Our technical college teaches wireless control on moving machines.
We need a small WiFi-controlled four-wheel cart that students drive, program and take apart.

1. Ten carts a year. Our technicians build and repair them with hand tools.
2. It is driven from a phone or laptop over WiFi. If the link drops, it stops within 1 s.
3. Top speed on a level floor is between 0.3 and 0.6 m/s, from a full battery to a nearly empty one.
4. Turning radius is at most 400 mm, measured at the middle of the rear axle.
5. It carries 0.3 kg of added equipment spread over its body. Empty, it weighs at most 0.9 kg.
6. It fits a storage bay 300 mm long, 175 mm wide and 75 mm high, however its wheels stand.
7. The floor is dry painted concrete with workshop dust, crossed by cable covers 3 mm high.
8. Students will tip it over. When empty, it must drive on from its back without help.
9. It will hit walls head-on at top speed. Take this as 60 N rearward at its front end.
10. It takes two of our plug-in sensors: 5 V, three-pin plugs of 2.54 mm pitch. One is fixed at the front by two M2.5 screws 22 mm apart, 45 to 55 mm above the floor.
11. Our chargers are for 11.1 V three-cell packs with a four-way XH balance lead. Charging must not need a screwdriver, and one charge gives 20 minutes of driving.
12. One switch, reached from the side, cuts all power.

We expect a general prototype shop: printing, sheet work, turning, milling, welding and small assembly, with outside suppliers for castings, mouldings, plating, circuit boards, and standard and hobby parts.

## Design

**What the brief means in newtons**

1. *Load cases.* At the limits the cart weighs 0.9 + 0.3 = 1.2 kg, or 12 N. I allow all of it on one wheel, times three for a landing: 36 N. The wall gives 60 N at the nose. Cornering adds under 1 N (1.2 × 0.5² / 0.35), so I ignore it.

**Driving on from its back**

2. *Wheels taller than everything else.* A cart that runs either way up needs wheels that stand out above and below. The bulkiest item is the differential gearbox, 23 mm in radius over its rib. Tyres of 66 mm leave 10 mm there on both sides. The battery tray is the lowest face, 8 mm off the floor.

3. *Running gear on top, electronics below.* The axles lie 11 mm above a 4 mm acetal frame, and the motor dips 1.5 mm into a window in it. A 3 mm plywood deck is screwed underneath and carries boards and battery. It also stiffens the cart. Under 12 N, of which 3 N stand on the motor's clamps and the rest is spread over the wheelbase, the frame's rails alone would sag about 3.6 mm; with the deck I estimate 0.8 mm. A load plate of 4 mm plywood lies on flats on top of the two clamps, 11.4 mm below the tyres' top. Three times its 3 N on one long edge pulls each of its two screws with 9 × 24.3 / 5.7 / 2 = 19 N.

**Turning within 400 mm**

4. *Steered front wheels, not skid steering.* At a wheelbase of 188 mm, skidding round takes 4 × 2.4 N × 94 mm = 900 N mm, or 7.6 N of drive a side over a mean track of 118 mm. At a friction of 0.8 the floor gives 4.8 N a side.

5. *One servo and one tie bar.* The horn's pivot is 13.2 mm from the servo's axis and the steering arms are 13.5 mm long. The servo's 29° turns the wheels 28°, for a radius of 188 / tan 28.3° = 350 mm. The horn's pivot floats in a slot, so it only pushes the bar sideways. If both front wheels dragged instead of rolling, steering would take 0.8 × 6 N × 16.5 mm = 0.08 N m. The servo gives 0.05 steadily and stalls at 0.15, so it can do this only for moments.

6. *Parallel steering arms.* Both wheels turn by the same angle, where true rolling at full lock wants about 6° between them. I accept the scrub for a simple linkage.

**Speed and push**

7. *Gearmotor, then a model-car differential.* A solid rear axle would scrub, because at full lock the outer wheel runs 405 / 295 = 1.37 times as far as the inner. The 399 rpm motor straight on the wheels would give 1.4 m/s. The differential's 38:13 brings that to 0.47 m/s at 12 V.

8. *Torque.* Pushing the front wheels over a 3 mm cover takes 6 N × 0.46 = 2.8 N, or 0.09 N m at the axle. At 90 % gear efficiency the motor gives 0.035 N m, against 0.04 rated and 0.25 stalled. A beam coupling joins the 4 mm motor shaft to the 5 mm pinion shaft. Two acetal rings carry the motor, and an M2 screw in each bears on the can.

9. *Rear axle.* Each 6 mm brass half shaft runs from the drive cup through a flanged bearing. With 36 N at the wheel it sees 39 MPa at its weakest section, the hub's pin hole (36 × 9.7 / 8.9). At stall each shaft carries 0.37 N m, and the spring pin presses the acetal hub with about 7 MPa.

**Front end that meets walls**

10. *Knuckles.* A block between two plates forms a fork round the arm. A tongue at each end of the block sits in the plates' grooves with 0.04 mm of play over 12 mm, which limits the block's twist to 0.2°; play in the steering's pivots adds to this at the wheel. Plain acetal holes turn on stainless journals at 3.5 MPa. Two dowels place each arm on the frame.

11. *Nose plate.* A stepped 1.5 mm aluminium plate reaches 38 mm ahead of the front axle; the tyres reach 37.2 mm at full lock. It also seats the front sensor, 49.5 mm above the floor. The 60 N bends it to 142 MPa across its screw holes (60 × 14 / 5.9), against a yield of about 190.

**Power and signals**

12. *Battery and boards.* The chargers fix an 11.1 V pack; I take 300 mAh, 4.3 mm thick, to keep the belly high. Its balance plug looks out of the tray's right side. The controller holds the WiFi module, motor bridge, regulators and fuses. A small board divides both sensor signals from 5 V to 3.3 V. The battery, switch and motor sockets differ in ways or pitch, so their leads can't be swapped. The motor's leads pass through the deck, the switch's round its edge, and the servo's spare lead is taped round its foot. A toggle switch on the right cuts every rail.

**How the pieces are made, ten carts a year**

Moulding tools make no sense at ten sets, so every shape is one that stock and standard cutters give.

- Frame, arms, clamps, supports, knuckles, tie bar, servo mount and tray: milled from acetal sheet. Inside corners are rounded for the cutter, and the holes that must agree are made in one set-up where possible.
- Rear hubs: turned acetal, cross-drilled in a jig.
- Deck and load plate: routed plywood.
- Wheel discs: turned aluminium, one pattern for all four wheels, with O-rings as tyres.
- Half shafts, stub axles, bushes, spacers and round nuts: turned brass. Kingpins: turned stainless. Collars: turned steel, blackened.
- Nose plate and switch bracket: laser-cut and bent aluminium, with inside radii of one thickness.
- Battery pad: laser-cut foam.
- Bought: gearmotor, coupling, gearbox, servo, bearings, switch, battery, O-rings, hook-and-loop straps (not drawn) and fasteners. The controller board is etched FR4, and the sensor board is cut from perforated FR4.

**Assembly and service**

1. Melt 13 inserts into the frame and press in four dowels.
2. Close the gearbox, fit the coupling, and screw the gearbox on.
3. Build each rear axle with its support and slide it into its cup.
4. Clamp the motor, then tighten the coupling.
5. Fit servo mount, servo, front arms and nose plate, then the linkage.
6. Fit the boards to the deck, the deck to the frame, and the tray with the battery.
7. Add the switch, the load plate and the wheels.

The battery comes out with two screws, a rear wheel with three, and a front wheel with one set screw. The load plate comes off with two, which opens the way to the switch bracket's screw.

**Check against the brief**

- Hand tools: met, with a bench vice for the press fits and a soldering iron for the inserts. The servo horn needs its front arm snipped off and one hole drilled by hand.
- WiFi, stop within 1 s: to be tested. Firmware is to cut the drive after 0.5 s without a command.
- Speed: met. It is 0.50 m/s at 12.6 V and 0.39 at 9.9 V, both before small losses in the bridge and leads. At rated torque the lower figure would fall to about 0.3, but a level floor asks for far less.
- Turning radius: met, 350 mm.
- Payload: met. The load plate, 120 × 60 mm, carries the 0.3 kg over the motor, and two 10 mm hook-and-loop straps, supplied with each cart, hold it through four slots. At the wall it pushes forward with 60 × 0.3 / 1.01 = 18 N, taking the cart's estimated mass; at a friction of 0.4 each strap needs a pull of (18 / 0.4 − 3) / 4 = 10.5 N, which is easy by hand. Without the plate students would have to make a carrier: beside the frame the deck offers ledges only 8.5 mm wide, with a few pilot holes, and the frame has one spare M3 thread.
- Mass: about 0.71 kg estimated, to be weighed.
- Size: met, 259 × 148 × 66 mm, and 157 mm wide at full lock. Wheels turned further by hand make it at most 2 × (46.5 + 34.4 + 2.9) = 168 mm wide, against 175.
- Cable covers: clearance met, 8 mm against 3. The driven wheels need a friction of 0.46, to be tested on dusty paint.
- Dust: the bearings are shielded, but the boards have no cover and need a protective lacquer, with their sockets masked. To be tested.
- Driving on its back: clearance met, 10 mm. The motor must then run the other way and left and right must be swapped; no sensor feels that the cart is over, so the driver has to choose this in the software.
- Wall: the nose plate holds a square hit by calculation; the inserts behind it are to be tested. The same 60 N on one front corner would load mostly one lug and bend it; a 2 mm plate would keep that lug to 60 × 14 / 5.3 = 158 MPa, but isn't in the model yet. A post that strikes one front wheel misses the plate and back-drives the servo's plastic gears, so the horn needs an overload spring before release.
- Sensors: met for the front seat (holes 22 mm apart, 49.5 mm up), missed for the second. The sensor board has rows of holes for both plugs' headers, which aren't drawn. The second sensor has no seat of its own; its holes in the load plate have to be worked out from the sensor, and the model doesn't have them. A front sensor that reaches more than 4.8 mm ahead of its screws meets walls first, and one that stands over 16.5 mm above its seat touches the floor when the cart is on its back. On the load plate a sensor does so from 11.4 mm.
- Charging: the balance plug is reached with nothing unscrewed. The college still has to tell us whether its chargers charge through that plug alone, have a lead that reaches it, and can be set to 0.3 A for this small pack.
- Driving time: about 35 minutes estimated (0.3 Ah / 0.5 A), to be tested.
- Switch: met. Its bracket hangs on one screw, so a hard sideways knock can turn it; a second screw into the frame's rail must prevent that.

Two more points: the steering has no mechanical stops, only limits in software, and its toe can't be adjusted. A software fault could drive the linkage past full lock, so stops on the front arms have yet to be added.

design.py (build123d, millimetres) builds the pieces and their assembly, and ends with product, the parts list, where each made piece names the folder of its shop programs. Its other words: bodies: what moves as one, the first standing still; joins: how the copies of a body hold; joints: a tree, each at 0 in the pose drawn; loops: pins that close a linkage; couples: gears, screws, belts and cables; rolls: how it runs on the floor; cables: drawn only; order: each copy with the way it comes from, and how far; show: about six seconds of the product at work; along: threaded on before the wire is fixed; carries: the load of its use; yearly: how many are made in a year; spec: the ratings, loads, sizes and flows of such a product; drives: what moves each axis; tools: tool points with their payload. Part 1 of 3:

FILE: design.py
"""WiFi-controlled four-wheel cart: rear drive through a model-car differential, servo steering.

x runs forward from the rear axle, +y is the left side, z is up. The running gear faces up; battery and
boards hang under the deck, 8 mm clear of the floor, so that the cart runs either way up.
"""

from functools import cache
from math import acos, atan2, cos, hypot, pi, radians, sin, tan

from build123d import *


# ---------------------------------------------------------------- layout
WHEELBASE = 188
REAR_TRACK = 110
FRONT_TRACK = 126
TYRE_BORE = 54.6  # an O-ring JIS B 2401 P53 (52.6 x 5.7), drawn as it sits: stretched by 4 %
TYRE_CORD = 5.7
AXLE_Z = TYRE_BORE / 2 + TYRE_CORD
AXLE_RISE = 11  # axles above the frame; the motor dips into the frame's window
STEER_RANGE = 29  # of the servo; the wheels turn by 28
SIDES = (1, -1)  # left, right
FIT = 0.04  # play of a slip or running fit, taken off the shaft
END_PLAY = 0.1
LEAD_IN = 0.3
BEARING_GRIP = 0.01  # interference of a ball bearing's seat
ACETAL_GRIP = 0.06  # interference of a pin or bearing in acetal

# ISO metric coarse threads, and the screws on them
PITCH = {2: 0.4, 2.5: 0.45, 3: 0.5}
CLEARANCE = {2: 2.2, 2.5: 2.7, 3: 3.2}
PAN_HEAD = {2: (4, 1.6), 2.5: (5, 2.1), 3: (5.6, 2.4)}  # ISO 7045: diameter, height
SUNK_HEAD = {2: 4.5, 2.5: 5.6, 3: 6.7}  # ISO 10642
NUT = {2: (4, 1.6), 2.5: (5, 2)}  # ISO 4032: across flats, height
LOCK_RING_H = 0.75  # nylon ring of a nut ISO 10511 M2.5
INSERT_D = {2: 3, 3: 4}  # knurled brass inserts
GLUE_GAP = 0.05
WASHER_D, WASHER_T = 7, 0.5  # ISO 7089 M3

# ---------------------------------------------------------------- frame and deck
FRAME_T = 4
FRAME_TOP = AXLE_Z - AXLE_RISE
FRAME_Z = FRAME_TOP - FRAME_T
WAIST_W = 46
WAIST_X = (33, 170)
TAIL_W = 68
TAIL_L = 26
HEAD_W = 54
HEAD_X = (178, 200.5)
FLARE_R = 8
NOTCH_W, NOTCH_X = 28, 21  # takes the belly of the differential
WINDOW_X = (40.5, 157.5)
WINDOW_W, WINDOW_R = 24.5, 4
CORNER_R = 2
RAIL_Y = 17.7  # line of screws along each side of the window
DECK_SCREW_X = (32.7, 168.5)
BRACKET_X = 101.2

DECK_T = 3
DECK_Z = FRAME_Z - DECK_T
DECK_X = (18.5, 174)
DECK_W, DECK_R = 63, 3
DECK_NOTCH_X, DECK_NOTCH_W = 169.5, 15  # round the servo
LEAD_HOLE_X, LEAD_HOLE_D = 129.5, 6
PILOT_D = 1.5
SPARE_THREAD = (BRACKET_X, RAIL_Y)
SPARE_PILOTS = [(49, 28.2), (49, -28.2), (117.5, -27), (123.5, -26), (160.5, -26.5), (166.5, -26)]

# ---------------------------------------------------------------- gearmotor, clamps and coupling
MOTOR_X = 68.5  # front face of the gear head
HEAD_D, HEAD_L = 25, 15.2
HEAD_SEAMS = (5, 13.7)
CAN_D, MOTOR_L = 24.4, 50
VENT_AT = 21
MOTOR_BOSS_D, MOTOR_BOSS_L = 7, 2.5
MOTOR_SHAFT_D, MOTOR_SHAFT_L, MOTOR_FLAT = 4, 12, 3.5
MOTOR_HOLES = 17  # two M3 in the front face, unused
TAG_Y, TAG_L, TAG_W, TAG_T = 10, 4.5, 2.5, 0.5
CAPACITOR_D, CAPACITOR_T, CAPACITOR_AT = 6, 1.4, 2.7

CLAMP_X = (86.2, 116)
CLAMP_T, CLAMP_D, CLAMP_BORE = 5, 37, 24.5
CLAMP_FOOT_H = 6
CLAMP_FLAT = 17.6  # from the motor's axis; leaves the lock screw 0.6 to go
CLAMP_KEEL = (22, 14, 3.7)  # top width, bottom width and depth in the frame's window
CLAMP_SCREW_Y, CLAMP_THREAD_L = 15.7, 7

LOAD_X, LOAD_Z = sum(CLAMP_X) / 2, AXLE_Z + CLAMP_FLAT  # the load plate lies on a flat on top of each clamp
LOAD_L, LOAD_W, LOAD_R, LOAD_T = 120, 60, 6, 4
LOAD_SLOT_AT, LOAD_SLOT = (25, 24), (12, 3)  # for straps 10 wide, which pass under the plate clear of clamps and coupling

COUPLING_X, COUPLING_D, COUPLING_L = 38, 20, 26
COUPLING_SCREW_AT = (4, 22)
COUPLING_CORE_D = 7
SLIT_AT, SLIT_PITCH, SLIT_W, SLIT_TURNS = 7.9, 2.2, 0.4, 5.25

# ---------------------------------------------------------------- differential gearbox of a 1/10 model car
DRUM_R, DRUM_W = 22, 27
CROWN_W, CROWN_DROP = 21, 4
RIB_W, RIB_H = 4.4, 1
LEDGE_X, LEDGE_W, LEDGE_H = -25, 20, 24
TOWER_X, TOWER_W, TOWER_TOP, TOWER_T, TOWER_R = 28, 28.6, 11, 7, 4
TOWER_HOLE = (23.8, 11)
TOWER_POCKET = (23.2, 4.6, 14.6, 2.5)  # middle, length, width, depth
CHEEK_X = (-8.5, 6.5)
CHEEK_Y, CHEEK_Z, CHEEK_R = 16.4, 13.5, 3.4  # axis and radius of the screw bosses
LINK_HOLE_Z = 7
FOOT_X, FOOT_W, FOOT_H, FOOT_R, FOOT_RIM, FOOT_POCKET = 18, 43, 7, 5, 1.5, 2
GEARBOX_SCREWS = [(12.8, 18), (-5.5, 17)]
SNOUT = [(19.5, 29.3), (15.3, 36.5)]  # diameter and end of each step

ROOM_R, ROOM_W = 20.3, 18.4
PINION_ROOM_D = 16.6
RING_TEETH, PINION_TEETH, RING_MODULE, RING_FACE = 38, 13, 1, 5
SIDE_TEETH, SPIDER_TEETH, SPIDER_MODULE, SPIDER_FACE = 16, 10, 0.8, 2.6
PRESSURE_ANGLE, PINION_SHIFT, BACKLASH = 20, 0.3, 0.1
PINION_SHAFT_D, PINION_FLAT, PINION_END_X = 5, 4.5, 45.3
PINION_BEARING = (5, 10, 4)  # MR105ZZ
PINION_BEARING_X = (21.2, SNOUT[1][1] - PINION_BEARING[2])
SPACER_D, SPACER_BORE, SPACER_L = 6.8, 5.1, COUPLING_X - SNOUT[1][1]
HOUSING_SCREW_SINK = 2.2
CASE_BEARING = (10, 15, 4)  # 6700ZZ
CASE_JOURNAL_D = CASE_BEARING[0] + BEARING_GRIP
CASE_D, CASE_W = 23, 17.8
CASE_ROOM_D, CASE_ROOM_W = 14.8, 11.2
SPIDER_ROOM = (15.6, 10.2)
SPIDER_PIN_D = 2
CASE_SCREWS = [(9.4 * cos(radians(a)), 9.4 * sin(radians(a))) for a in (60, 120, 240, 300)]
CUP_D, CUP_Y, CUP_FLOOR_Y, CUP_SLOT_Y = 9.6, (13.5, 24), 17, 19
CUP_SHANK_D, CUP_SHANK_Y, CUP_FLAT = 5, 3, 4

# ---------------------------------------------------------------- rear axle
SHAFT_D = 6
SHAFT_Y = (17.5, 62)
DRIVE_PIN_D, DRIVE_PIN_L, DRIVE_PIN_Y = 2, 10, 21
HUB_PIN_ANGLE = 45  # from the drive pin
CUP_ANGLE = {1: -360 / SIDE_TEETH, -1: 0}  # of each cup's slot, from upright
HUB_ANGLE = {side: CUP_ANGLE[side] + 90 + side * (90 - HUB_PIN_ANGLE) for side in SIDES}
SUPPORT_Y = (23, 36.5, 42)  # inner edge of the foot, inner and outer face of the upright
SUPPORT_R, SUPPORT_FILLET = 10.5, 2.2
SUPPORT_FOOT_T = 3
SUPPORT_SCREW = (6.8, 27.8)
AXLE_BEARING = (6, 12, 4)  # MF126ZZ
AXLE_FLANGE_D, AXLE_FLANGE_T = 13.6, 0.8
AXLE_SEAT_D = AXLE_BEARING[1] - ACETAL_GRIP  # flange, collar and hub keep the bearing in
AXLE_BEARING_Y = SUPPORT_Y[1] - AXLE_FLANGE_T
COLLAR_D, COLLAR_L = 12, 5
COLLAR_LAND_D, COLLAR_LAND_L = 7.6, 0.3  # bears on the inner ring only
COLLAR_SCREW_AT = (COLLAR_L + COLLAR_LAND_L) / 2
COLLAR_ANGLES = (-18, 10)  # of the rear and the front set screws, from upright
HUB_Y = AXLE_BEARING_Y + AXLE_BEARING[2]
HUB_NOSE_D, HUB_NOSE_L = 8, 2.8
HUB_D, HUB_L = 14, 5
HUB_FLANGE_D = 26
HUB_SPIGOT_L = 5
HUB_PIN_AT = HUB_NOSE_L + 2.8
HUB_PIN_D, HUB_PIN_L = 2, 12  # spring pin ISO 8752; it grips the shaft and drives both walls of the hub
HUB_PIN_WALL, HUB_PIN_SLOT, HUB_PIN_TAPER = 0.4, 0.3, 0.4

# ---------------------------------------------------------------- wheels
DISC_D, DISC_W = 57, 9
RECESS_D, WEB_T = 43, 3
BOSS_D, BOSS_W = 26, 7
WEB_R = ((BOSS_D + BOSS_W - WEB_T) / 2, (RECESS_D - DISC_W + WEB_T) / 2)  # the recess has flanks of 45 degrees
WHEEL_BEARING = (6, 10, 3)  # MF106ZZ, two in each front wheel
WHEEL_FLANGE_D, WHEEL_FLANGE_T = 11.2, 0.6
DISC_BORE = WHEEL_BEARING[1] - BEARING_GRIP
DISC_POCKET_D = 12  # clears the flange; the bore alone centres the bearing
DISC_SINK_D, DISC_SINK = 4.4, 1  # under the screws' heads
DISC_SCREWS, DISC_PCD = 3, 20
GROOVE_R = 3
TYRE_SQUEEZE = 0.2  # the ring is drawn this far into its groove
GROOVE_FLOOR_R = TYRE_BORE / 2 + TYRE_SQUEEZE
HUB_FACE = REAR_TRACK / 2 - BOSS_W / 2 - HUB_Y

# ---------------------------------------------------------------- steering
KINGPIN_Y = 46.5
ARM_T = 12
ARM_TOP = FRAME_TOP + ARM_T
ARM_W, ARM_ROOT_Y, ARM_TIP_R = 25, 16, 5.7
ARM_SCREW = (6.5, 21.3)
DOWEL_Y, DOWEL_D, DOWEL_L = (18.7, 24.3), 2.5, 8  # two dowels ISO 2338 place each arm on the frame
DOWEL_HOLE_D, DOWEL_HOLE_L, DOWEL_DRILL_L = DOWEL_D + FIT / 2, 5, 6  # reamed, blind
KNUCKLE_W = 12
BLOCK_AT, BLOCK_T = 6, 5  # inner face from the kingpin; thickness
PLATE_T = 3
PLATE_Z = FRAME_TOP + 20  # underside of the steering plate
BLOCK_Z = FRAME_TOP - END_PLAY
GROOVE_W, GROOVE_DEPTH = 4, 1  # across each knuckle plate; the block's tongue in it sets the wheel's toe
BLOCK_ENDS = (PLATE_Z + GROOVE_DEPTH - AXLE_Z, BLOCK_Z - GROOVE_DEPTH - AXLE_Z)
TONGUE_T, TONGUE_H = GROOVE_W - FIT, GROOVE_DEPTH + END_PLAY  # it bears on the groove's floor
KNUCKLE_SCREW_X, KNUCKLE_THREAD_L = 3.4, 6.8
STEER_ARM = 13.5
LINK_W, LINK_FILLET = 6.4, 1.3  # inside corners are round
JOURNAL_D, JOURNAL_L = 3, 2.6
KINGPIN_BODY_D, KINGPIN_SEAT_D = 7, 4
KINGPIN_GRIP = ACETAL_GRIP  # the knuckle's fork closes over pin and arm, so the pin can't creep out
KINGPIN_BODY_L = PLATE_Z - END_PLAY - ARM_TOP
KINGPIN_SEAT_L = ARM_T - 0.2
STUB_Y = KINGPIN_Y + BLOCK_AT + BLOCK_T
STUB_L = 16.5
STUB_FLANGE_D, STUB_SHOULDER = 13, FRONT_TRACK / 2 - BOSS_W / 2 - STUB_Y
STUB_LAND_D, STUB_LAND_L = 7.2, 0.3  # bears on the inner ring only
STUB_THREAD_L = 6.5
STUB_SLOT_W, STUB_SLOT_DEPTH = 1, 1.2
WHEEL_SPACER_BORE, WHEEL_SPACER_L = 6.1, 2
WHEEL_SPACER_Y = FRONT_TRACK / 2 + BOSS_W / 2
FRONT_COLLAR_Y = WHEEL_SPACER_Y + WHEEL_SPACER_L
PIVOT_D, PIVOT_BORE = 3, 2.05
PIVOT_L = PLATE_T + 2 * END_PLAY
LINK_Z = PLATE_Z + PLATE_T  # top of horn and steering plates
TIE_X = WHEELBASE - STEER_ARM
TIE_SLOT = (4.6, PIVOT_D + 0.05)  # the horn's bush floats along it, so the horn only pushes the bar sideways
TIE_BOSS_D = 7.6

# Micro servo of the 9 g class; its origin is on the output's axis, under the ears
SERVO_L, SERVO_W, SERVO_MID = 22.8, 12.2, -5.3
SERVO_UP, SERVO_DOWN = 6.8, 15.9
EAR_L, EAR_T, EAR_HOLES = 32.3, 2.5, 27.8
SERVO_BOSS_D, SERVO_BOSS_H, SERVO_GEAR_D = 11.6, 4, 5.6
SPLINE_D, SPLINE_H, SPLINE_TEETH = 4.8, 3, 21
HORN_T, HORN_CAP, HORN_HUB_D = 1.5, 1.2, 7.2
HORN_REACH, HORN_TIP_R, HORN_STUMP = 18.5, 2, 5
HORN_CROSS_L, HORN_CROSS_W = 16, 4
HORN_HOLES, HORN_HOLE_D = [4.8 + 2.1 * k for k in range(6)], 0.9
HORN_CRANK = HORN_HOLES[4]
CRANK_X = WHEELBASE - HORN_CRANK
SPLINE_TOP = SERVO_UP + SERVO_BOSS_H + SPLINE_H
SERVO_Z = LINK_Z - HORN_CAP - SPLINE_TOP
SERVO_X = WHEELBASE + SERVO_MID
MOUNT_L, MOUNT_W = 34, 21.4
MOUNT_T = SERVO_Z - FRAME_TOP
SERVO_HOLE = (24.4, 12.8, 1.3)  # length, width and corner radius of the opening; with the servo pushed back, its lead passes folded down
SERVO_LEAD_UP, SERVO_NOTCH = 4, (1.5, 5)  # where the lead leaves the case; depth and width of its notch in the frame
MOUNT_SCREW, MOUNT_THREAD_L = (14.3, 7.9), 4.8

# ---------------------------------------------------------------- sheet metal
NOSE_T = 1.5
NOSE_LUG_X, NOSE_NOTCH_X, NOSE_TAPER_X = 0, 11, 11.5  # from the front axle
NOSE_BEND_X, NOSE_END_X = 22.5, 38
NOSE_RISE, NOSE_ANGLE = 14, 80
NOSE_W = (53, 46, 38)  # at the lugs, the lower bend and the shelf
NOSE_NOTCH_W, NOSE_R = 30.4, 3
NOSE_HOLE, NOSE_HOLE_D = (33.2, 11), CLEARANCE[2.5]
SHEET_HOLE_D = 3.4

BRACKET_T, BRACKET_W, BRACKET_H, BRACKET_R = 2, 24, 19.5, 6
BRACKET_Y = (-13.5, -47.5)  # inner end, inner face of the upright
SWITCH_RISE = 10.5  # above the frame
SWITCH_BUSH_D, SWITCH_PITCH, SWITCH_BUSH_L = 6, 0.75, 9
SWITCH_CASE = (13.2, 7.9, 9.7)
SWITCH_HOLE_D = 6.2
SWITCH_PIVOT, SWITCH_BALL_R, SWITCH_LEVER_L, SWITCH_TILT = 6.9, 2.15, 11.1, 12.5
SWITCH_TIP_R = 1.2
SWITCH_TAB_AT, SWITCH_TAB_W, SWITCH_TAB_HOLE_D = 6.35, 1.6, 2.4  # the washer's tab keeps the switch from turning
SWITCH_KEY_W, SWITCH_KEY_DEPTH = 1, 0.4
SWITCH_TAG_PITCH, SWITCH_TAG_L = 4.7, 4.2
SWITCH_NUT_AF, SWITCH_NUT_H, SWITCH_WASHER_D = 8, 2, 11.5
SWITCH_Y = BRACKET_Y[1] + WASHER_T + SWITCH_NUT_H
SWITCH_Z = FRAME_TOP + SWITCH_RISE

# ---------------------------------------------------------------- boards and battery
BOARD_T = 1.6
BOARD_Z = DECK_Z - BOARD_T
GRID, GRID_HOLE_D = 2.54, 1
SENSOR_AT = (118.6, 27)
SENSOR_SCREW_X = 21.2
SENSOR_ROWS = [5.9 + k * GRID for k in range(3)]
SENSOR_L, SENSOR_Y, SENSOR_R = 49, (-3.8, SENSOR_ROWS[-1] + GRID), 3  # the outer edge runs through a row of holes
SENSOR_COLUMNS = [k * GRID for k in range(-8, 9)]
ROUND_NUT_D, ROUND_NUT_H = 7, 3

CONTROLLER_X, CONTROLLER_L, CONTROLLER_W, CONTROLLER_T = 135, 60, 44, 1
CONTROLLER_Z = DECK_Z - CONTROLLER_T
CONTROLLER_SCREW_X = 26
CONTROLLER_WINDOW = (LEAD_HOLE_X - CONTROLLER_X, -2, 10, 12)  # middle and size; the motor's leads come through it
PLUG_H, PLUG_PITCH = 1.1, 1.5
PLUG_Z = CONTROLLER_Z - PLUG_H  # where the leads enter their plugs
SENSOR_PLUG_Y = 8  # on the controller's rear edge
BATTERY_PLUG_X, SWITCH_PLUG_X = 118.5, 132  # on its right edge, open to a finger
SERVO_PLUG = (149, -26.2)  # face of a header of 2.54 pitch for the servo's JR plug; its pins point forward
SERVO_TAB = (11.5, 9.8)  # carries that header, beside the right edge
SENSOR_SOCKET_X = -14  # under the sensor board, from its middle

BATTERY_X, BATTERY = 65, (55, 47, 4.3)
PAD_T, PAD_SQUEEZE = 1, 0.3  # soft foam on the tray's floor: it cushions the cells, keeps them still, and lets them swell
TRAY_FLOOR, TRAY_WALL, TRAY_PLAY = 2, 2, 0.5
TRAY_POCKET = (BATTERY[0] + 2 * TRAY_PLAY, BATTERY[1] + 2 * TRAY_PLAY, BATTERY[2] + PAD_T - PAD_SQUEEZE)
TRAY_H = TRAY_POCKET[2] + TRAY_FLOOR  # its floor is the cart's lowest face
TRAY_ENDS, TRAY_RAMP = (-49, 33), 4  # from the battery's middle; both ends slope at 45 degrees
TRAY_CORNER, TRAY_R = (5.5, 7), 1.8  # the corners are cut off by so much
TRAY_SCREW, TRAY_LUG_W = (56, 28), 6.6
TRAY_NOTCH_Y, TRAY_NOTCH_W, TRAY_NOTCH_DEPTH = -16, 5, 2.5  # for the battery's main lead

# The battery's balance plug, JST XHP-4, looks out of the tray's right side; a 3S balance charger's XH lead goes on there
BALANCE_AT = (-37.5, -15.2)  # the plug's back, from the battery's middle
BALANCE_PITCH, BALANCE_BODY, BALANCE_FLANGE = 2.5, (10.7, 7.5, 4.1), (12.3, 1.2, 5.7)
BALANCE_SEAT = (13.8, 1.5, 5.8)  # slot that holds the flange both ways
BALANCE_SEAT_Y = BALANCE_AT[1] - BALANCE_FLANGE[1] / 2
BALANCE_FACE_Y = BALANCE_SEAT_Y - BALANCE_SEAT[1] / 2 - 1.5  # outer face of the lips in front of the flange
BALANCE_MOUTH_W = 11
BAY_Y, BAY_W = -8, 8  # way of the balance lead

UP = (Align.CENTER, Align.CENTER, Align.MIN)
DOWN = (Align.CENTER, Align.CENTER, Align.MAX)


def pairs(*points):
    """Each point and its twin on the other side."""
    return [(x, side * y) for x, y in points for side in SIDES]


DECK_SCREWS = pairs(*[(x, RAIL_Y) for x in DECK_SCREW_X])
CLAMP_SCREWS = pairs(*[(x, CLAMP_SCREW_Y) for x in CLAMP_X])
SUPPORT_SCREWS = pairs((-SUPPORT_SCREW[0], SUPPORT_SCREW[1]), SUPPORT_SCREW)
ARM_SCREWS = pairs((WHEELBASE - ARM_SCREW[0], ARM_SCREW[1]))
NOSE_SCREWS = pairs((WHEELBASE + ARM_SCREW[0], ARM_SCREW[1]))
ARM_DOWELS = pairs(*[(WHEELBASE, y) for y in DOWEL_Y])
MOUNT_HOLES = pairs((-MOUNT_SCREW[0], MOUNT_SCREW[1]), MOUNT_SCREW)
MOUNT_SCREWS = [(SERVO_X + x, y) for x, y in MOUNT_HOLES]
EAR_SCREWS = [(-EAR_HOLES / 2, 0), (EAR_HOLES / 2, 0)]
KNUCKLE_SCREWS = [(side * KNUCKLE_SCREW_X, BLOCK_AT + BLOCK_T / 2) for side in SIDES]
CONTROLLER_HOLES = pairs((-CONTROLLER_SCREW_X, RAIL_Y), (CONTROLLER_SCREW_X, RAIL_Y))
CONTROLLER_SCREWS = [(CONTROLLER_X + x, y) for x, y in CONTROLLER_HOLES]
SENSOR_SCREWS = [(SENSOR_AT[0] + side * SENSOR_SCREW_X, SENSOR_AT[1]) for side in SIDES]
TRAY_SCREWS = pairs(TRAY_SCREW)
TRAY_HOLES = [(x - BATTERY_X, y) for x, y in TRAY_SCREWS]
FRAME_INSERTS = DECK_SCREWS + SUPPORT_SCREWS + ARM_SCREWS + NOSE_SCREWS + [(BRACKET_X, -RAIL_Y)]
DISC_HOLES = [(DISC_PCD / 2 * cos(2 * pi * k / DISC_SCREWS), DISC_PCD / 2 * sin(2 * pi * k / DISC_SCREWS)) for k in range(DISC_SCREWS)]


def near(vertices, *points):
    """The vertex next to each point."""
    return [vertices.sort_by_distance(point)[0] for point in points]


def drill_depth(d, thread_length):
    return thread_length + 3 * PITCH[d]


def blind_thread(d, length):
    """A tapped hole below z = 0, with the rest of its drilled core."""
    with BuildPart(mode=Mode.PRIVATE) as hole:
        Cylinder(d / 2, length, align=DOWN)
        Cylinder((d - PITCH[d]) / 2, drill_depth(d, length), align=DOWN)
    return hole.part


# ================================================================ milled pieces
def frame_outline():
    rear, front = -TAIL_L / 2, HEAD_X[1]
    with BuildSketch() as outline:
        with BuildLine():
            Polyline((NOTCH_X, 0), (NOTCH_X, NOTCH_W / 2), (rear, NOTCH_W / 2), (rear, TAIL_W / 2), (TAIL_L / 2, TAIL_W / 2))
            TangentArc((WAIST_X[0], WAIST_W / 2), (TAIL_L / 2, TAIL_W / 2), tangent=(-1, 0))
            Polyline((WAIST_X[0], WAIST_W / 2), (WAIST_X[1], WAIST_W / 2), (HEAD_X[0], HEAD_W / 2), (front, HEAD_W / 2), (front, 0))
            mirror(about=Plane.XZ)
        make_face()
        fillet(near(outline.vertices(), *pairs((WAIST_X[1], WAIST_W / 2))), FLARE_R)
        fillet(near(outline.vertices(), *pairs((NOTCH_X, NOTCH_W / 2), (front, HEAD_W / 2))), CORNER_R)
    return outline.sketch


def frame_window():
    with BuildSketch() as window:
        with Locations((sum(WINDOW_X) / 2, 0)):
            RectangleRounded(WINDOW_X[1] - WINDOW_X[0], WINDOW_W, WINDOW_R)
    return window.sketch


def servo_window():
    length, _, radius = SERVO_HOLE
    with BuildSketch() as window:
        with Locations((SERVO_X, 0)):
            RectangleRounded(*SERVO_HOLE)
            RectangleRounded(length / 2 + SERVO_NOTCH[0], SERVO_NOTCH[1], radius, align=(Align.MIN, Align.CENTER))
    return window.sketch


def make_frame():
    outline, window, servo = frame_outline(), frame_window(), servo_window()
    with BuildPart() as frame:
        extrude(outline, FRAME_T, dir=(0, 0, 1))
        extrude(window, FRAME_T, mode=Mode.SUBTRACT)
        extrude(servo, FRAME_T, mode=Mode.SUBTRACT)
        with Locations(*FRAME_INSERTS):
            Hole(INSERT_D[3] / 2)
        with Locations(*ARM_DOWELS):
            Hole((DOWEL_D - ACETAL_GRIP) / 2)
        with Locations(SPARE_THREAD):
            Hole(3 / 2)
        with Locations(*pairs(*GEARBOX_SCREWS)):
            Hole(CLEARANCE[2.5] / 2)
        for d, places in ((2.5, CLAMP_SCREWS), (2, MOUNT_SCREWS)):  # heads sunk into the deck's side
            with Locations(*[Location((x, y, 0), (180, 0, 0)) for x, y in places]):
                CounterSinkHole(CLEARANCE[d] / 2, SUNK_HEAD[d] / 2, counter_sink_angle=90)
    return frame.part


def deck_outline():
    with BuildSketch() as outline:
        with Locations((sum(DECK_X) / 2, 0)):
            RectangleRounded(DECK_X[1] - DECK_X[0], DECK_W, DECK_R)
        with Locations((DECK_X[1], 0)):
            RectangleRounded(2 * (DECK_X[1] - DECK_NOTCH_X), DECK_NOTCH_W, DECK_R, mode=Mode.SUBTRACT)
    return outline.sketch


def make_deck():
    outline = deck_outline()
    with BuildPart() as deck:
        extrude(outline, DECK_T)
        with Locations((LEAD_HOLE_X, 0)):
            Hole(LEAD_HOLE_D / 2)
        with Locations(*[Location((x, y, 0), (180, 0, 0)) for x, y in DECK_SCREWS]):  # heads flush, the rear pair covered by the tray
            CounterSinkHole(CLEARANCE[3] / 2, SUNK_HEAD[3] / 2, counter_sink_angle=90)
        with Locations(*SENSOR_SCREWS):
            Hole(CLEARANCE[2.5] / 2)
        with Locations(*TRAY_SCREWS):
            Hole((INSERT_D[2] + GLUE_GAP) / 2)
        with Locations(*SPARE_PILOTS):
            Hole(PILOT_D / 2)
        with Locations(*[(x, y, DECK_T) for x, y in CONTROLLER_SCREWS]):  # under the frame's rails
            CounterSinkHole(CLEARANCE[2.5] / 2, SUNK_HEAD[2.5] / 2, counter_sink_angle=90)
    return deck.part


def make_load_plate():
    """The origin lies under the plate, midway between the motor's clamps."""
    x, y = LOAD_SLOT_AT
    with BuildPart() as plate:
        with BuildSketch():
            RectangleRounded(LOAD_L, LOAD_W, LOAD_R)
            with Locations(*pairs((-x, y), (x, y))):
                SlotOverall(*LOAD_SLOT, mode=Mode.SUBTRACT)
        extrude(amount=LOAD_T)
        with Locations(*[(at - LOAD_X, 0, LOAD_T) for at in CLAMP_X]):
            CounterSinkHole(CLEARANCE[2.5] / 2, SUNK_HEAD[2.5] / 2, counter_sink_angle=90)
    return plate.part


def clamp_outline():
    top, bottom, depth = CLAMP_KEEL
    sole, shoulder = -AXLE_RISE, CLAMP_FOOT_H - AXLE_RISE
    with BuildSketch() as outline:
        Circle(CLAMP_D / 2)
        split(bisect_by=Plane.XZ.offset(-sole), keep=Keep.BOTTOM)
        split(bisect_by=Plane.YZ.offset(CLAMP_FLAT), keep=Keep.BOTTOM)
        split(bisect_by=Plane.XZ.offset(-CLAMP_FLAT), keep=Keep.TOP)  # seat of the load plate
        with Locations((0, (sole + shoulder) / 2)):
            Rectangle(WAIST_W, CLAMP_FOOT_H)
        Polygon((-top / 2, sole), (-bottom / 2, sole - depth), (bottom / 2, sole - depth), (top / 2, sole), align=None)
        corners = [(side * x, y) for x, y in ((top / 2, sole), (CLAMP_FLAT, shoulder)) for side in SIDES]
        fillet(near(outline.vertices(), *corners), LINK_FILLET)
    return outline.sketch


def make_motor_clamp():
    """A ring on a foot; the origin is on the motor's axis, y is up."""
    outline, thread = clamp_outline(), blind_thread(2.5, CLAMP_THREAD_L)
    with BuildPart() as clamp:
        extrude(outline, CLAMP_T / 2, both=True)
        with Locations((0, 0, CLAMP_T / 2)):
            CounterSinkHole(CLAMP_BORE / 2, CLAMP_BORE / 2 + LEAD_IN, counter_sink_angle=90)
        with Locations(Plane.YZ):
            Cylinder(2 / 2, CLAMP_D, align=UP, mode=Mode.SUBTRACT)  # lock screw
        with Locations(Plane.ZX):
            Cylinder(2.5 / 2, CLAMP_D, align=UP, mode=Mode.SUBTRACT)  # load plate's screw
        with Locations(*[Location((side * CLAMP_SCREW_Y, -AXLE_RISE, 0), (90, 0, 0)) for side in SIDES]):
            add(thread, mode=Mode.SUBTRACT)
    return clamp.part


def support_outline():
    foot_top = SUPPORT_FOOT_T - AXLE_RISE
    with BuildSketch() as outline:
        Circle(SUPPORT_R)
        Rectangle(2 * SUPPORT_R, AXLE_RISE, align=(Align.CENTER, Align.MAX))
        with Locations((0, foot_top)):
            Rectangle(TAIL_L, SUPPORT_FOOT_T, align=(Align.CENTER, Align.MAX))
        fillet(near(outline.vertices(), *[(side * SUPPORT_R, foot_top) for side in SIDES]), SUPPORT_FILLET)
    return outline.sketch


def make_axle_support():
    """The origin is on the axle, in the upright's inner face; y is up and z points to the frame's middle."""
    inner, face, outer = SUPPORT_Y
    outline = support_outline()
    with BuildPart() as support:
        extrude(outline, outer - face, dir=(0, 0, -1))
        CounterSinkHole(AXLE_SEAT_D / 2, AXLE_SEAT_D / 2 + LEAD_IN, counter_sink_angle=90)  # seat of a bearing MF126ZZ
        with Locations((0, SUPPORT_FOOT_T / 2 - AXLE_RISE, 0)):
            Box(TAIL_L, SUPPORT_FOOT_T, face - inner, align=UP)
        with Locations(*[Location((side * SUPPORT_SCREW[0], 0, face - SUPPORT_SCREW[1]), (90, 0, 0)) for side in SIDES]):
            Hole(CLEARANCE[3] / 2)
    return support.part


def arm_outline():
    root, shoulder = ARM_ROOT_Y - KINGPIN_Y, HEAD_W / 2 - KINGPIN_Y
    angle = atan2(shoulder, ARM_W / 2) + acos(ARM_TIP_R / hypot(ARM_W / 2, shoulder))  # where the flank meets the tip
    x, y = ARM_TIP_R * cos(angle), ARM_TIP_R * sin(angle)
    with BuildSketch() as outline:
        with BuildLine():
            Polyline((-x, y), (-ARM_W / 2, shoulder), (-ARM_W / 2, root), (ARM_W / 2, root), (ARM_W / 2, shoulder), (x, y))
            ThreePointArc((x, y), (0, ARM_TIP_R), (-x, y))
        make_face()
        fillet(outline.vertices().group_by(Axis.Y)[0], CORNER_R)
    return outline.sketch


ARM_HOLES = [(side * ARM_SCREW[0], ARM_SCREW[1] - KINGPIN_Y) for side in SIDES]
ARM_DOWEL_HOLES = [(0, y - KINGPIN_Y) for y in DOWEL_Y]


def make_front_arm():
    outline = arm_outline()
    with BuildPart() as arm:
        extrude(outline, ARM_T, dir=(0, 0, 1))
        with Locations((0, 0, ARM_T)):
            CounterSinkHole(KINGPIN_SEAT_D / 2, KINGPIN_SEAT_D / 2 + LEAD_IN, counter_sink_angle=90)
        with Locations(*ARM_HOLES):
            Hole(CLEARANCE[3] / 2)
        with Locations(*[Location((x, y, 0), (180, 0, 0)) for x, y in ARM_DOWEL_HOLES]):
            CounterSinkHole(DOWEL_HOLE_D / 2, DOWEL_HOLE_D / 2 + LEAD_IN, DOWEL_HOLE_L, 90)
            Hole((DOWEL_D - 0.2) / 2, DOWEL_DRILL_L)
    return arm.part


def block_outline():
    with BuildSketch() as outline:
        with Locations((0, sum(BLOCK_ENDS) / 2)):
            Rectangle(KNUCKLE_W, BLOCK_ENDS[0] - BLOCK_ENDS[1])
    return outline.sketch


def make_knuckle_block():
    """The origin is on the stub axle, in the inner face; y is up."""
    outline, thread = block_outline(), blind_thread(2, KNUCKLE_THREAD_L)
    with BuildPart() as block:
        extrude(outline, BLOCK_T)
        with Locations(Rot(180, 0, 0)):
            CounterSinkHole(CLEARANCE[3] / 2, SUNK_HEAD[3] / 2, counter_sink_angle=90)  # for the stub axle's screw
        for end, turn in zip(BLOCK_ENDS, (-90, 90)):
            with Locations((0, end, TONGUE_T)):  # a rebate leaves the tongue
                Box(KNUCKLE_W, 2 * TONGUE_H, BLOCK_T, align=UP, mode=Mode.SUBTRACT)
            with Locations(*[Location((x, end, BLOCK_T / 2), (turn, 0, 0)) for x, _ in KNUCKLE_SCREWS]):
                add(thread, mode=Mode.SUBTRACT)
    return block.part


def knuckle_plate_outline(with_arm):
    with BuildSketch() as outline:
        Circle(KNUCKLE_W / 2)
        Rectangle(KNUCKLE_W, BLOCK_AT + BLOCK_T, align=(Align.CENTER, Align.MIN))
        if with_arm:
            SlotCenterPoint((-STEER_ARM / 2, 0), (0, 0), LINK_W)
            fillet(near(outline.vertices(), *pairs((-KNUCKLE_W / 2, LINK_W / 2))), LINK_FILLET)
    return outline.sketch


def make_steering_plate():
    """For the left side; the groove is underneath."""
    outline = knuckle_plate_outline(True)
    with BuildPart() as plate:
        extrude(outline, PLATE_T / 2, both=True)
        with Locations((0, BLOCK_AT + GROOVE_W / 2, -PLATE_T / 2)):
            Box(KNUCKLE_W, GROOVE_W, GROOVE_DEPTH, align=UP, mode=Mode.SUBTRACT)
        Hole(JOURNAL_D / 2)
        with Locations(*KNUCKLE_SCREWS):
            Hole(CLEARANCE[2] / 2)
        with Locations((-STEER_ARM, 0)):
            Hole(2 / 2)
    return plate.part


def make_right_steering_plate():
    left = make_steering_plate()
    with BuildPart() as plate:
        add(left)
        mirror(about=Plane.XZ, mode=Mode.REPLACE)
    return plate.part


def make_knuckle_plate():
    """Closes the knuckle's fork on the deck's side"""
    outline = knuckle_plate_outline(False)
    with BuildPart() as plate:
        extrude(outline, PLATE_T / 2, both=True)
        with Locations((0, BLOCK_AT + GROOVE_W / 2, PLATE_T / 2)):
            Box(KNUCKLE_W, GROOVE_W, GROOVE_DEPTH, align=DOWN, mode=Mode.SUBTRACT)
        Hole(JOURNAL_D / 2)
        with Locations(*KNUCKLE_SCREWS):
            Hole(CLEARANCE[2] / 2)
    return plate.part


TIE_HOLES = pairs((0, KINGPIN_Y))


def tie_bar_outline():
    with BuildSketch() as outline:
        SlotCenterToCenter(2 * KINGPIN_Y, LINK_W, rotation=90)
        Circle(TIE_BOSS_D / 2)
        fillet(near(outline.vertices(), *pairs((-LINK_W / 2, LINK_W / 2), (LINK_W / 2, LINK_W / 2))), CORNER_R)
    return outline.sketch


def make_tie_bar():
    outline = tie_bar_outline()
    with BuildPart() as bar:
        extrude(outline, PLATE_T)
        with Locations(*TIE_HOLES):
            Hole(PIVOT_D / 2)
        with BuildSketch():
            SlotOverall(*TIE_SLOT)
        extrude(amount=PLATE_T, mode=Mode.SUBTRACT)
    return bar.part


def make_servo_mount():
    with BuildPart() as mount:
        with BuildSketch():
            RectangleRounded(MOUNT_L, MOUNT_W, CORNER_R)
            RectangleRounded(*SERVO_HOLE, mode=Mode.SUBTRACT)
        extrude(amount=MOUNT_T)
        with Locations(*EAR_SCREWS):
            Hole(2 / 2)
        with Locations(*[Location((x, y, 0), (180, 0, 0)) for x, y in MOUNT_HOLES]):
            add(blind_thread(2, MOUNT_THREAD_L), mode=Mode.SUBTRACT)
    return mount.part


def tray_outline():
    (rear, front), (cut_x, cut_y) = TRAY_ENDS, TRAY_CORNER
    x, half, back = TRAY_HOLES[0][0], TRAY_POCKET[1] / 2 + TRAY_WALL, -TRAY_POCKET[0] / 2 - TRAY_WALL
    with BuildSketch() as outline:
        Polygon((rear, BALANCE_FACE_Y), (back, BALANCE_FACE_Y), (back, -half), (front - cut_x, -half), (front, cut_y - half),
                (front, half - cut_y), (front - cut_x, half), (rear + cut_x, half), (rear, half - cut_y), align=None)
        fillet(outline.vertices(), TRAY_R)
        SlotCenterPoint((x, 0), TRAY_HOLES[0], TRAY_LUG_W)
        fillet(near(outline.vertices(), *pairs(*[(x + side * TRAY_LUG_W / 2, half) for side in SIDES])), TRAY_R)
    return outline.sketch


def make_battery_tray():
    """It shuts the battery and its balance plug in against the deck, and is the cart's skid; the origin lies in its rim"""
    outline, (length, width, depth), plug_x = tray_outline(), TRAY_POCKET, BALANCE_AT[0]
    with BuildPart() as tray:
        extrude(outline, TRAY_H, dir=(0, 0, -1))
        with BuildSketch(Plane.XZ):  # ramps
            with Locations(*[(x, -TRAY_H) for x in TRAY_ENDS]):
                RegularPolygon(TRAY_RAMP, 4)
        extrude(amount=width, both=True, mode=Mode.SUBTRACT)
        with BuildSketch():  # the battery's pocket, and the bay for its balance lead
            RectangleRounded(length, width, CORNER_R)
            SlotCenterPoint((plug_x / 2, BAY_Y), (plug_x, BAY_Y), BAY_W)
            with Locations((plug_x, BAY_Y + BAY_W / 2)):
                RectangleRounded(BALANCE_MOUTH_W, width / 2, BAY_W / 2, align=(Align.CENTER, Align.MAX))
        extrude(amount=-depth, mode=Mode.SUBTRACT)
        with BuildSketch():  # seat of a plug JST XHP-4
            with Locations((plug_x, BALANCE_SEAT_Y)):
                SlotOverall(*BALANCE_SEAT[:2])
                Rectangle(BALANCE_MOUTH_W, BALANCE_BODY[1], align=(Align.CENTER, Align.MAX))
        extrude(amount=-BALANCE_SEAT[2], mode=Mode.SUBTRACT)
        with Locations((length / 2, TRAY_NOTCH_Y)):
            Box(length / 2, TRAY_NOTCH_W, TRAY_NOTCH_DEPTH, align=DOWN, mode=Mode.SUBTRACT)
        with Locations(*[Location((x, y, -TRAY_H), (180, 0, 0)) for x, y in TRAY_HOLES]):
            CounterSinkHole(CLEARANCE[2] / 2, SUNK_HEAD[2] / 2, counter_sink_angle=90)
    return tray.part


# ================================================================ turned pieces
def make_wheel_disc():
    """One disc for all four wheels; +z is its outer face."""
    seat = BOSS_W / 2 - WHEEL_FLANGE_T
    half = [
        (DISC_BORE / 2, seat - LEAD_IN), (DISC_BORE / 2 + LEAD_IN, seat), (DISC_POCKET_D / 2, seat), (DISC_POCKET_D / 2, BOSS_W / 2), (BOSS_D / 2, BOSS_W / 2),
        (WEB_R[0], WEB_T / 2), (WEB_R[1], WEB_T / 2),
        (RECESS_D / 2, DISC_W / 2), (DISC_D / 2 - LEAD_IN, DISC_W / 2), (DISC_D / 2, DISC_W / 2 - LEAD_IN),
    ]
    with BuildPart() as disc:
        with BuildSketch(Plane.XZ):
            Polygon(*[(r, -z) for r, z in half], *half[::-1], align=None)
            with Locations((GROOVE_FLOOR_R + GROOVE_R, 0)):
                Circle(GROOVE_R, mode=Mode.SUBTRACT)
        revolve(axis=Axis.Z)
        with Locations(*[(x, y, BOSS_W / 2) for x, y in DISC_HOLES]):
            CounterBoreHole(CLEARANCE[2] / 2, DISC_SINK_D / 2, DISC_SINK)
    return disc.part


def ends(part, smallest=0):
    """The round edges of both end faces."""
    rounds = part.edges().filter_by(GeomType.CIRCLE).group_by(Axis.Z)
    return [edge for edge in rounds[0] + rounds[-1] if edge.radius > smallest]


def make_rear_hub():
    with BuildPart() as hub:
        Cylinder(HUB_NOSE_D / 2, HUB_NOSE_L, align=UP)
        with Locations((0, 0, HUB_NOSE_L)):
            Cylinder(HUB_D / 2, HUB_L, align=UP)
        with Locations((0, 0, HUB_FACE)):
            Cylinder(HUB_FLANGE_D / 2, HUB_FACE - HUB_NOSE_L - HUB_L, align=DOWN)
            Cylinder((WHEEL_BEARING[1] - FIT) / 2, HUB_SPIGOT_L, align=UP)
        chamfer(ends(hub), LEAD_IN)
        Hole(SHAFT_D / 2)
        with Locations(Location((0, 0, HUB_PIN_AT), (0, 90, 0))):
            Hole(HUB_PIN_D / 2)
        with Locations(*[(x, y, HUB_FACE) for x, y in DISC_HOLES]):
            Cylinder(2 / 2, HUB_FACE - HUB_NOSE_L - HUB_L, align=DOWN, mode=Mode.SUBTRACT)
    return hub.part


def make_half_shaft():
    """The hole for the hub's pin runs along x."""
    with BuildPart() as shaft:
        Cylinder((SHAFT_D - FIT) / 2, SHAFT_Y[1] - SHAFT_Y[0], align=UP)
        chamfer(ends(shaft), LEAD_IN)
        with Locations(Location((0, 0, HUB_Y + HUB_PIN_AT - SHAFT_Y[0]), (0, 90, 0))):
            Hole(HUB_PIN_D / 2)
        with Locations(Location((0, 0, DRIVE_PIN_Y - SHAFT_Y[0]), (0, 0, HUB_PIN_ANGLE)) * Rot(0, 90, 0)):
            Hole((DRIVE_PIN_D + GLUE_GAP) / 2)
    return shaft.part


def make_collar():
    with BuildPart() as collar:
        with Locations((0, 0, COLLAR_LAND_L)):
            Cylinder(COLLAR_D / 2, COLLAR_L - COLLAR_LAND_L, align=UP)
        chamfer(ends(collar), LEAD_IN)
        Cylinder(COLLAR_LAND_D / 2, COLLAR_LAND_L, align=UP)
        Hole(SHAFT_D / 2)
        with Locations(Location((0, 0, COLLAR_SCREW_AT), (0, 90, 0))):
            Cylinder(3 / 2, COLLAR_D, align=UP, mode=Mode.SUBTRACT)
    return collar.part


def make_stub_axle():
    """A screw through the knuckle draws its flange on; a driver in the slot holds it meanwhile."""
    thread = blind_thread(3, STUB_THREAD_L)
    with BuildPart() as stub:
        Cylinder(STUB_FLANGE_D / 2, STUB_SHOULDER - STUB_LAND_L, align=UP)
        Cylinder(STUB_LAND_D / 2, STUB_SHOULDER, align=UP)
        Cylinder((SHAFT_D - FIT) / 2, STUB_L, align=UP)
        chamfer(ends(stub), LEAD_IN)
        add(thread, rotation=(180, 0, 0), mode=Mode.SUBTRACT)
        with Locations((0, 0, STUB_L)):
            Box(SHAFT_D, STUB_SLOT_W, STUB_SLOT_DEPTH, align=DOWN, mode=Mode.SUBTRACT)
    return stub.part


def make_wheel_spacer():
    with BuildPart() as spacer:
        Cylinder(STUB_LAND_D / 2, WHEEL_SPACER_L, align=UP)
        Hole(WHEEL_SPACER_BORE / 2)
    return spacer.part


def make_kingpin():
    """The origin is on the shoulder that stands on the front arm"""
    with BuildPart() as pin:
        Cylinder(KINGPIN_BODY_D / 2, KINGPIN_BODY_L, align=UP)
        Cylinder((JOURNAL_D - FIT) / 2, KINGPIN_BODY_L + JOURNAL_L, align=UP)
        Cylinder((KINGPIN_SEAT_D + KINGPIN_GRIP) / 2, KINGPIN_SEAT_L, align=DOWN)
        chamfer(pin.edges().group_by(Axis.Z)[0], LEAD_IN)
        Cylinder((JOURNAL_D - FIT) / 2, ARM_T + JOURNAL_L, align=DOWN)
        chamfer(ends(pin), LEAD_IN)
    return pin.part


def make_pivot_bush():
    """The pivot screw clamps it, and the tie bar swings on it"""
    with BuildPart() as bush:
        Cylinder((PIVOT_D - FIT) / 2, PIVOT_L, align=UP)
        Hole(PIVOT_BORE / 2)
    return bush.part


def make_pinion_spacer():
    with BuildPart() as spacer:
        Cylinder(SPACER_D / 2, SPACER_L, align=UP)
        Hole(SPACER_BORE / 2)
    return spacer.part


def make_round_nut():
    with BuildPart() as nut:
        Cylinder(ROUND_NUT_D / 2, ROUND_NUT_H, align=UP)
        chamfer(nut.edges().group_by(Axis.Z)[-1], LEAD_IN)
        Hole(2.5 / 2)
    return nut.part


# ================================================================ sheet pieces; every bend has an inside radius of one thickness
NOSE_SHELF_X = NOSE_BEND_X + NOSE_RISE / tan(radians(NOSE_ANGLE))
NOSE_SETBACK = 1.5 * NOSE_T * tan(radians(NOSE_ANGLE / 2))  # from a corner of the middle line to where its bend begins


def make_nose_plate():
    """The origin lies under the plate, on the front axle."""
    lugs, waist, shelf = (w / 2 for w in NOSE_W)
    mid, climb = NOSE_T / 2, NOSE_SETBACK * sin(radians(NOSE_ANGLE))
    with BuildPart() as plate:
        with BuildSketch(Plane.XZ):
            with BuildLine():
                FilletPolyline((NOSE_LUG_X, mid), (NOSE_BEND_X, mid), (NOSE_SHELF_X, mid + NOSE_RISE), (NOSE_END_X, mid + NOSE_RISE), radius=1.5 * NOSE_T)
                offset(amount=mid, kind=Kind.INTERSECTION)
            make_face()
        extrude(amount=lugs, both=True)
        with BuildSketch() as plan:
            half = [(NOSE_NOTCH_X, NOSE_NOTCH_W / 2), (NOSE_LUG_X, NOSE_NOTCH_W / 2), (NOSE_LUG_X, lugs), (NOSE_TAPER_X, lugs), (NOSE_BEND_X - NOSE_SETBACK, waist),
                    (NOSE_SHELF_X + NOSE_SETBACK, waist), (NOSE_SHELF_X + NOSE_SETBACK, shelf), (NOSE_END_X, shelf)]
            Polygon(*[(x, -y) for x, y in half], *half[::-1], align=None)
            fillet(near(plan.vertices(), *pairs(*half[:3])), CORNER_R)
            fillet(near(plan.vertices(), *pairs(half[-1])), NOSE_R)
        extrude(amount=2 * NOSE_RISE, mode=Mode.INTERSECT)
        with BuildSketch(Plane.YZ):  # the riser narrows on to the shelf
            half = [(lugs, 0), (lugs, mid + climb), (waist, mid + climb), (shelf, mid + NOSE_RISE - climb), (shelf, 2 * NOSE_RISE)]
            Polygon(*half, *[(-y, z) for y, z in half[::-1]], align=None)
        extrude(amount=NOSE_END_X, mode=Mode.INTERSECT)
        with Locations(*pairs(ARM_SCREW)):
            Hole(SHEET_HOLE_D / 2)
        with Locations(*pairs(NOSE_HOLE)):
            Hole(NOSE_HOLE_D / 2)
    return plate.part


def make_switch_bracket():
    """The origin lies under the bracket, on the frame's centreline."""
    inner, face = BRACKET_Y
    back = face - BRACKET_T
    with BuildPart() as bracket:
        with BuildSketch(Plane.YZ) as side:
            Polygon((back, 0), (inner, 0), (inner, BRACKET_T), (face, BRACKET_T), (face, BRACKET_H), (back, BRACKET_H), align=None)
            fillet(near(side.vertices(), (face, BRACKET_T)), BRACKET_T)
            fillet(near(side.vertices(), (back, 0)), 2 * BRACKET_T)
        extrude(amount=BRACKET_W / 2, both=True)
        fillet(bracket.edges().filter_by(Axis.Y).group_by(Axis.Z)[-1], BRACKET_R)
        fillet(bracket.edges().filter_by(Axis.Z).group_by(Axis.Y)[-1], CORNER_R)
        with Locations((0, -RAIL_Y)):
            Hole(SHEET_HOLE_D / 2)
        with Locations(Location((0, face, SWITCH_RISE), (90, 0, 0))):
            Hole(SWITCH_HOLE_D / 2)  # panel hole of a toggle switch M6
            with Locations((-SWITCH_TAB_AT, 0)):
                Hole(SWITCH_TAB_HOLE_D / 2)
    return bracket.part


def make_battery_pad():
    with BuildPart() as pad:
        with BuildSketch():
            RectangleRounded(*BATTERY[:2], CORNER_R)
        extrude(amount=PAD_T)
    return pad.part


# ================================================================ circuit boards
def sensor_outline():
    with BuildSketch() as outline:
        with Locations((0, sum(SENSOR_Y) / 2)):
            RectangleRounded(SENSOR_L, SENSOR_Y[1] - SENSOR_Y[0], SENSOR_R)
        with Locations(*[(x, SENSOR_Y[1]) for x in SENSOR_COLUMNS]):
            Circle(GRID_HOLE_D / 2, mode=Mode.SUBTRACT)
    return outline.sketch


def make_sensor_board():
    """Two voltage dividers on a perforated board of 2.54 pitch."""
    outline = sensor_outline()
    with BuildPart() as board:
        extrude(outline, BOARD_T)
        with Locations((-SENSOR_SCREW_X, 0), (SENSOR_SCREW_X, 0)):
            Hole(CLEARANCE[2.5] / 2)
        with Locations(*[(x, y) for x in SENSOR_COLUMNS for y in SENSOR_ROWS]):
            Hole(GRID_HOLE_D / 2)
    return board.part


def controller_outline():
    with BuildSketch() as outline:
        Rectangle(CONTROLLER_L, CONTROLLER_W)
        with Locations((SERVO_PLUG[0] - CONTROLLER_X, -SERVO_PLUG[1])):
            Rectangle(*SERVO_TAB, align=(Align.MAX, Align.CENTER))
        fillet(outline.vertices(), CORNER_R / 2)
        with Locations(CONTROLLER_WINDOW[:2]):
            RectangleRounded(*CONTROLLER_WINDOW[2:], CORNER_R, mode=Mode.SUBTRACT)
    return outline.sketch


def make_controller_board():
    """WiFi module, motor bridge, 5 V and 3.3 V regulators, fuses and clamp diode"""
    outline = controller_outline()
    with BuildPart() as board:
        extrude(outline, CONTROLLER_T)
        with Locations(*CONTROLLER_HOLES):
            Hole(CLEARANCE[2.5] / 2)
    return board.part

# ================================================================ bought: gearmotor and coupling; the shaft points to +z
def make_motor_gear_head():
    with BuildPart() as head:
        Cylinder(HEAD_D / 2, HEAD_L, align=DOWN)
        chamfer(head.edges().group_by(Axis.Z)[-1], 0.5)
        with BuildSketch(Plane.XZ):
            with Locations(*[(HEAD_D / 2, -at) for at in HEAD_SEAMS]):
                Rectangle(0.6, 0.25)
        revolve(axis=Axis.Z, mode=Mode.SUBTRACT)
        Hole(MOTOR_BOSS_D / 2, 4)
        with Locations(*pairs((0, MOTOR_HOLES / 2))):
            Hole(3 / 2, 4)
    return head.part


def make_motor_bush():
    with BuildPart() as bush:
        with Locations((0, 0, MOTOR_BOSS_L)):
            Cylinder(MOTOR_BOSS_D / 2, MOTOR_BOSS_L + 4, align=DOWN)
            Hole(MOTOR_SHAFT_D / 2 + 0.02)
    return bush.part


def make_motor_can():
    with BuildPart() as can:
        with Locations((0, 0, -HEAD_L)):
            Cylinder(CAN_D / 2, MOTOR_L - HEAD_L, align=DOWN)
        fillet(can.edges().group_by(Axis.Z)[0], 0.6)
        with Locations((0, 0, -MOTOR_L)):
            Cylinder(3.2, 1.8, align=DOWN)  # rear bearing
            with Locations(*pairs((0, TAG_Y))):
                Box(TAG_W, TAG_T, TAG_L, align=DOWN)
        with Locations((0, 0, -VENT_AT)):
            with PolarLocations(CAN_D / 2, 3, 60):
                Box(1.6, 3, 1.4, mode=Mode.SUBTRACT)  # crimps
    return can.part


def make_motor_shaft():
    with BuildPart() as shaft:
        with Locations((0, 0, MOTOR_SHAFT_L)):
            Cylinder(MOTOR_SHAFT_D / 2, MOTOR_SHAFT_L + 3.9, align=DOWN)
        with Locations((MOTOR_SHAFT_D / 2 - MOTOR_FLAT, 0, MOTOR_SHAFT_L)):
            Box(MOTOR_SHAFT_D, MOTOR_SHAFT_D, 8, align=(Align.MAX, Align.CENTER, Align.MAX), mode=Mode.SUBTRACT)
    return shaft.part


def make_capacitor():
    """A ceramic disc whose leads lie across the motor's tags."""
    with BuildPart() as capacitor:
        with Locations((CAPACITOR_D / 2 - 0.5, -1.5, 0)):
            Cylinder(CAPACITOR_D / 2, CAPACITOR_T)
        fillet(capacitor.edges().filter_by(GeomType.CIRCLE), 0.5)
        with Locations((0.25, 0, 0)):
            Cylinder(0.25, 2 * TAG_Y + 1, rotation=(90, 0, 0))
    return capacitor.part


def make_coupling():
    """A beam coupling; its set screws face -x."""
    with BuildPart() as coupling:
        Cylinder(COUPLING_D / 2, COUPLING_L, align=UP)
        chamfer(ends(coupling), 0.5)
        Cylinder(MOTOR_SHAFT_D / 2, COUPLING_L, align=UP, mode=Mode.SUBTRACT)
        Cylinder(PINION_SHAFT_D / 2, SLIT_AT, align=UP, mode=Mode.SUBTRACT)
        with Locations((0, 0, SLIT_AT - SLIT_W)):
            Cylinder(COUPLING_CORE_D / 2, SLIT_TURNS * SLIT_PITCH + 2 * SLIT_W, align=UP, mode=Mode.SUBTRACT)
        with Locations(*[Location((0, 0, at), (0, -90, 0)) for at in COUPLING_SCREW_AT]):
            Cylinder(3 / 2, COUPLING_D, align=UP, mode=Mode.SUBTRACT)
        with BuildPart(mode=Mode.PRIVATE) as slit:
            with BuildLine():
                Helix(SLIT_PITCH, SLIT_TURNS * SLIT_PITCH / 7, COUPLING_D / 2)
            with BuildSketch(Plane.XZ):
                with Locations((COUPLING_D / 2 + 0.5, 0)):
                    Rectangle(COUPLING_D / 2 - COUPLING_CORE_D / 2 + 1, SLIT_W, align=(Align.MAX, Align.CENTER))
            sweep(is_frenet=True)
        for k in range(7):
            turns = k * SLIT_TURNS / 7
            with Locations(Location((0, 0, SLIT_AT + turns * SLIT_PITCH), (0, 0, 360 * turns - 135))):
                add(slit.part, mode=Mode.SUBTRACT)
    return coupling.part
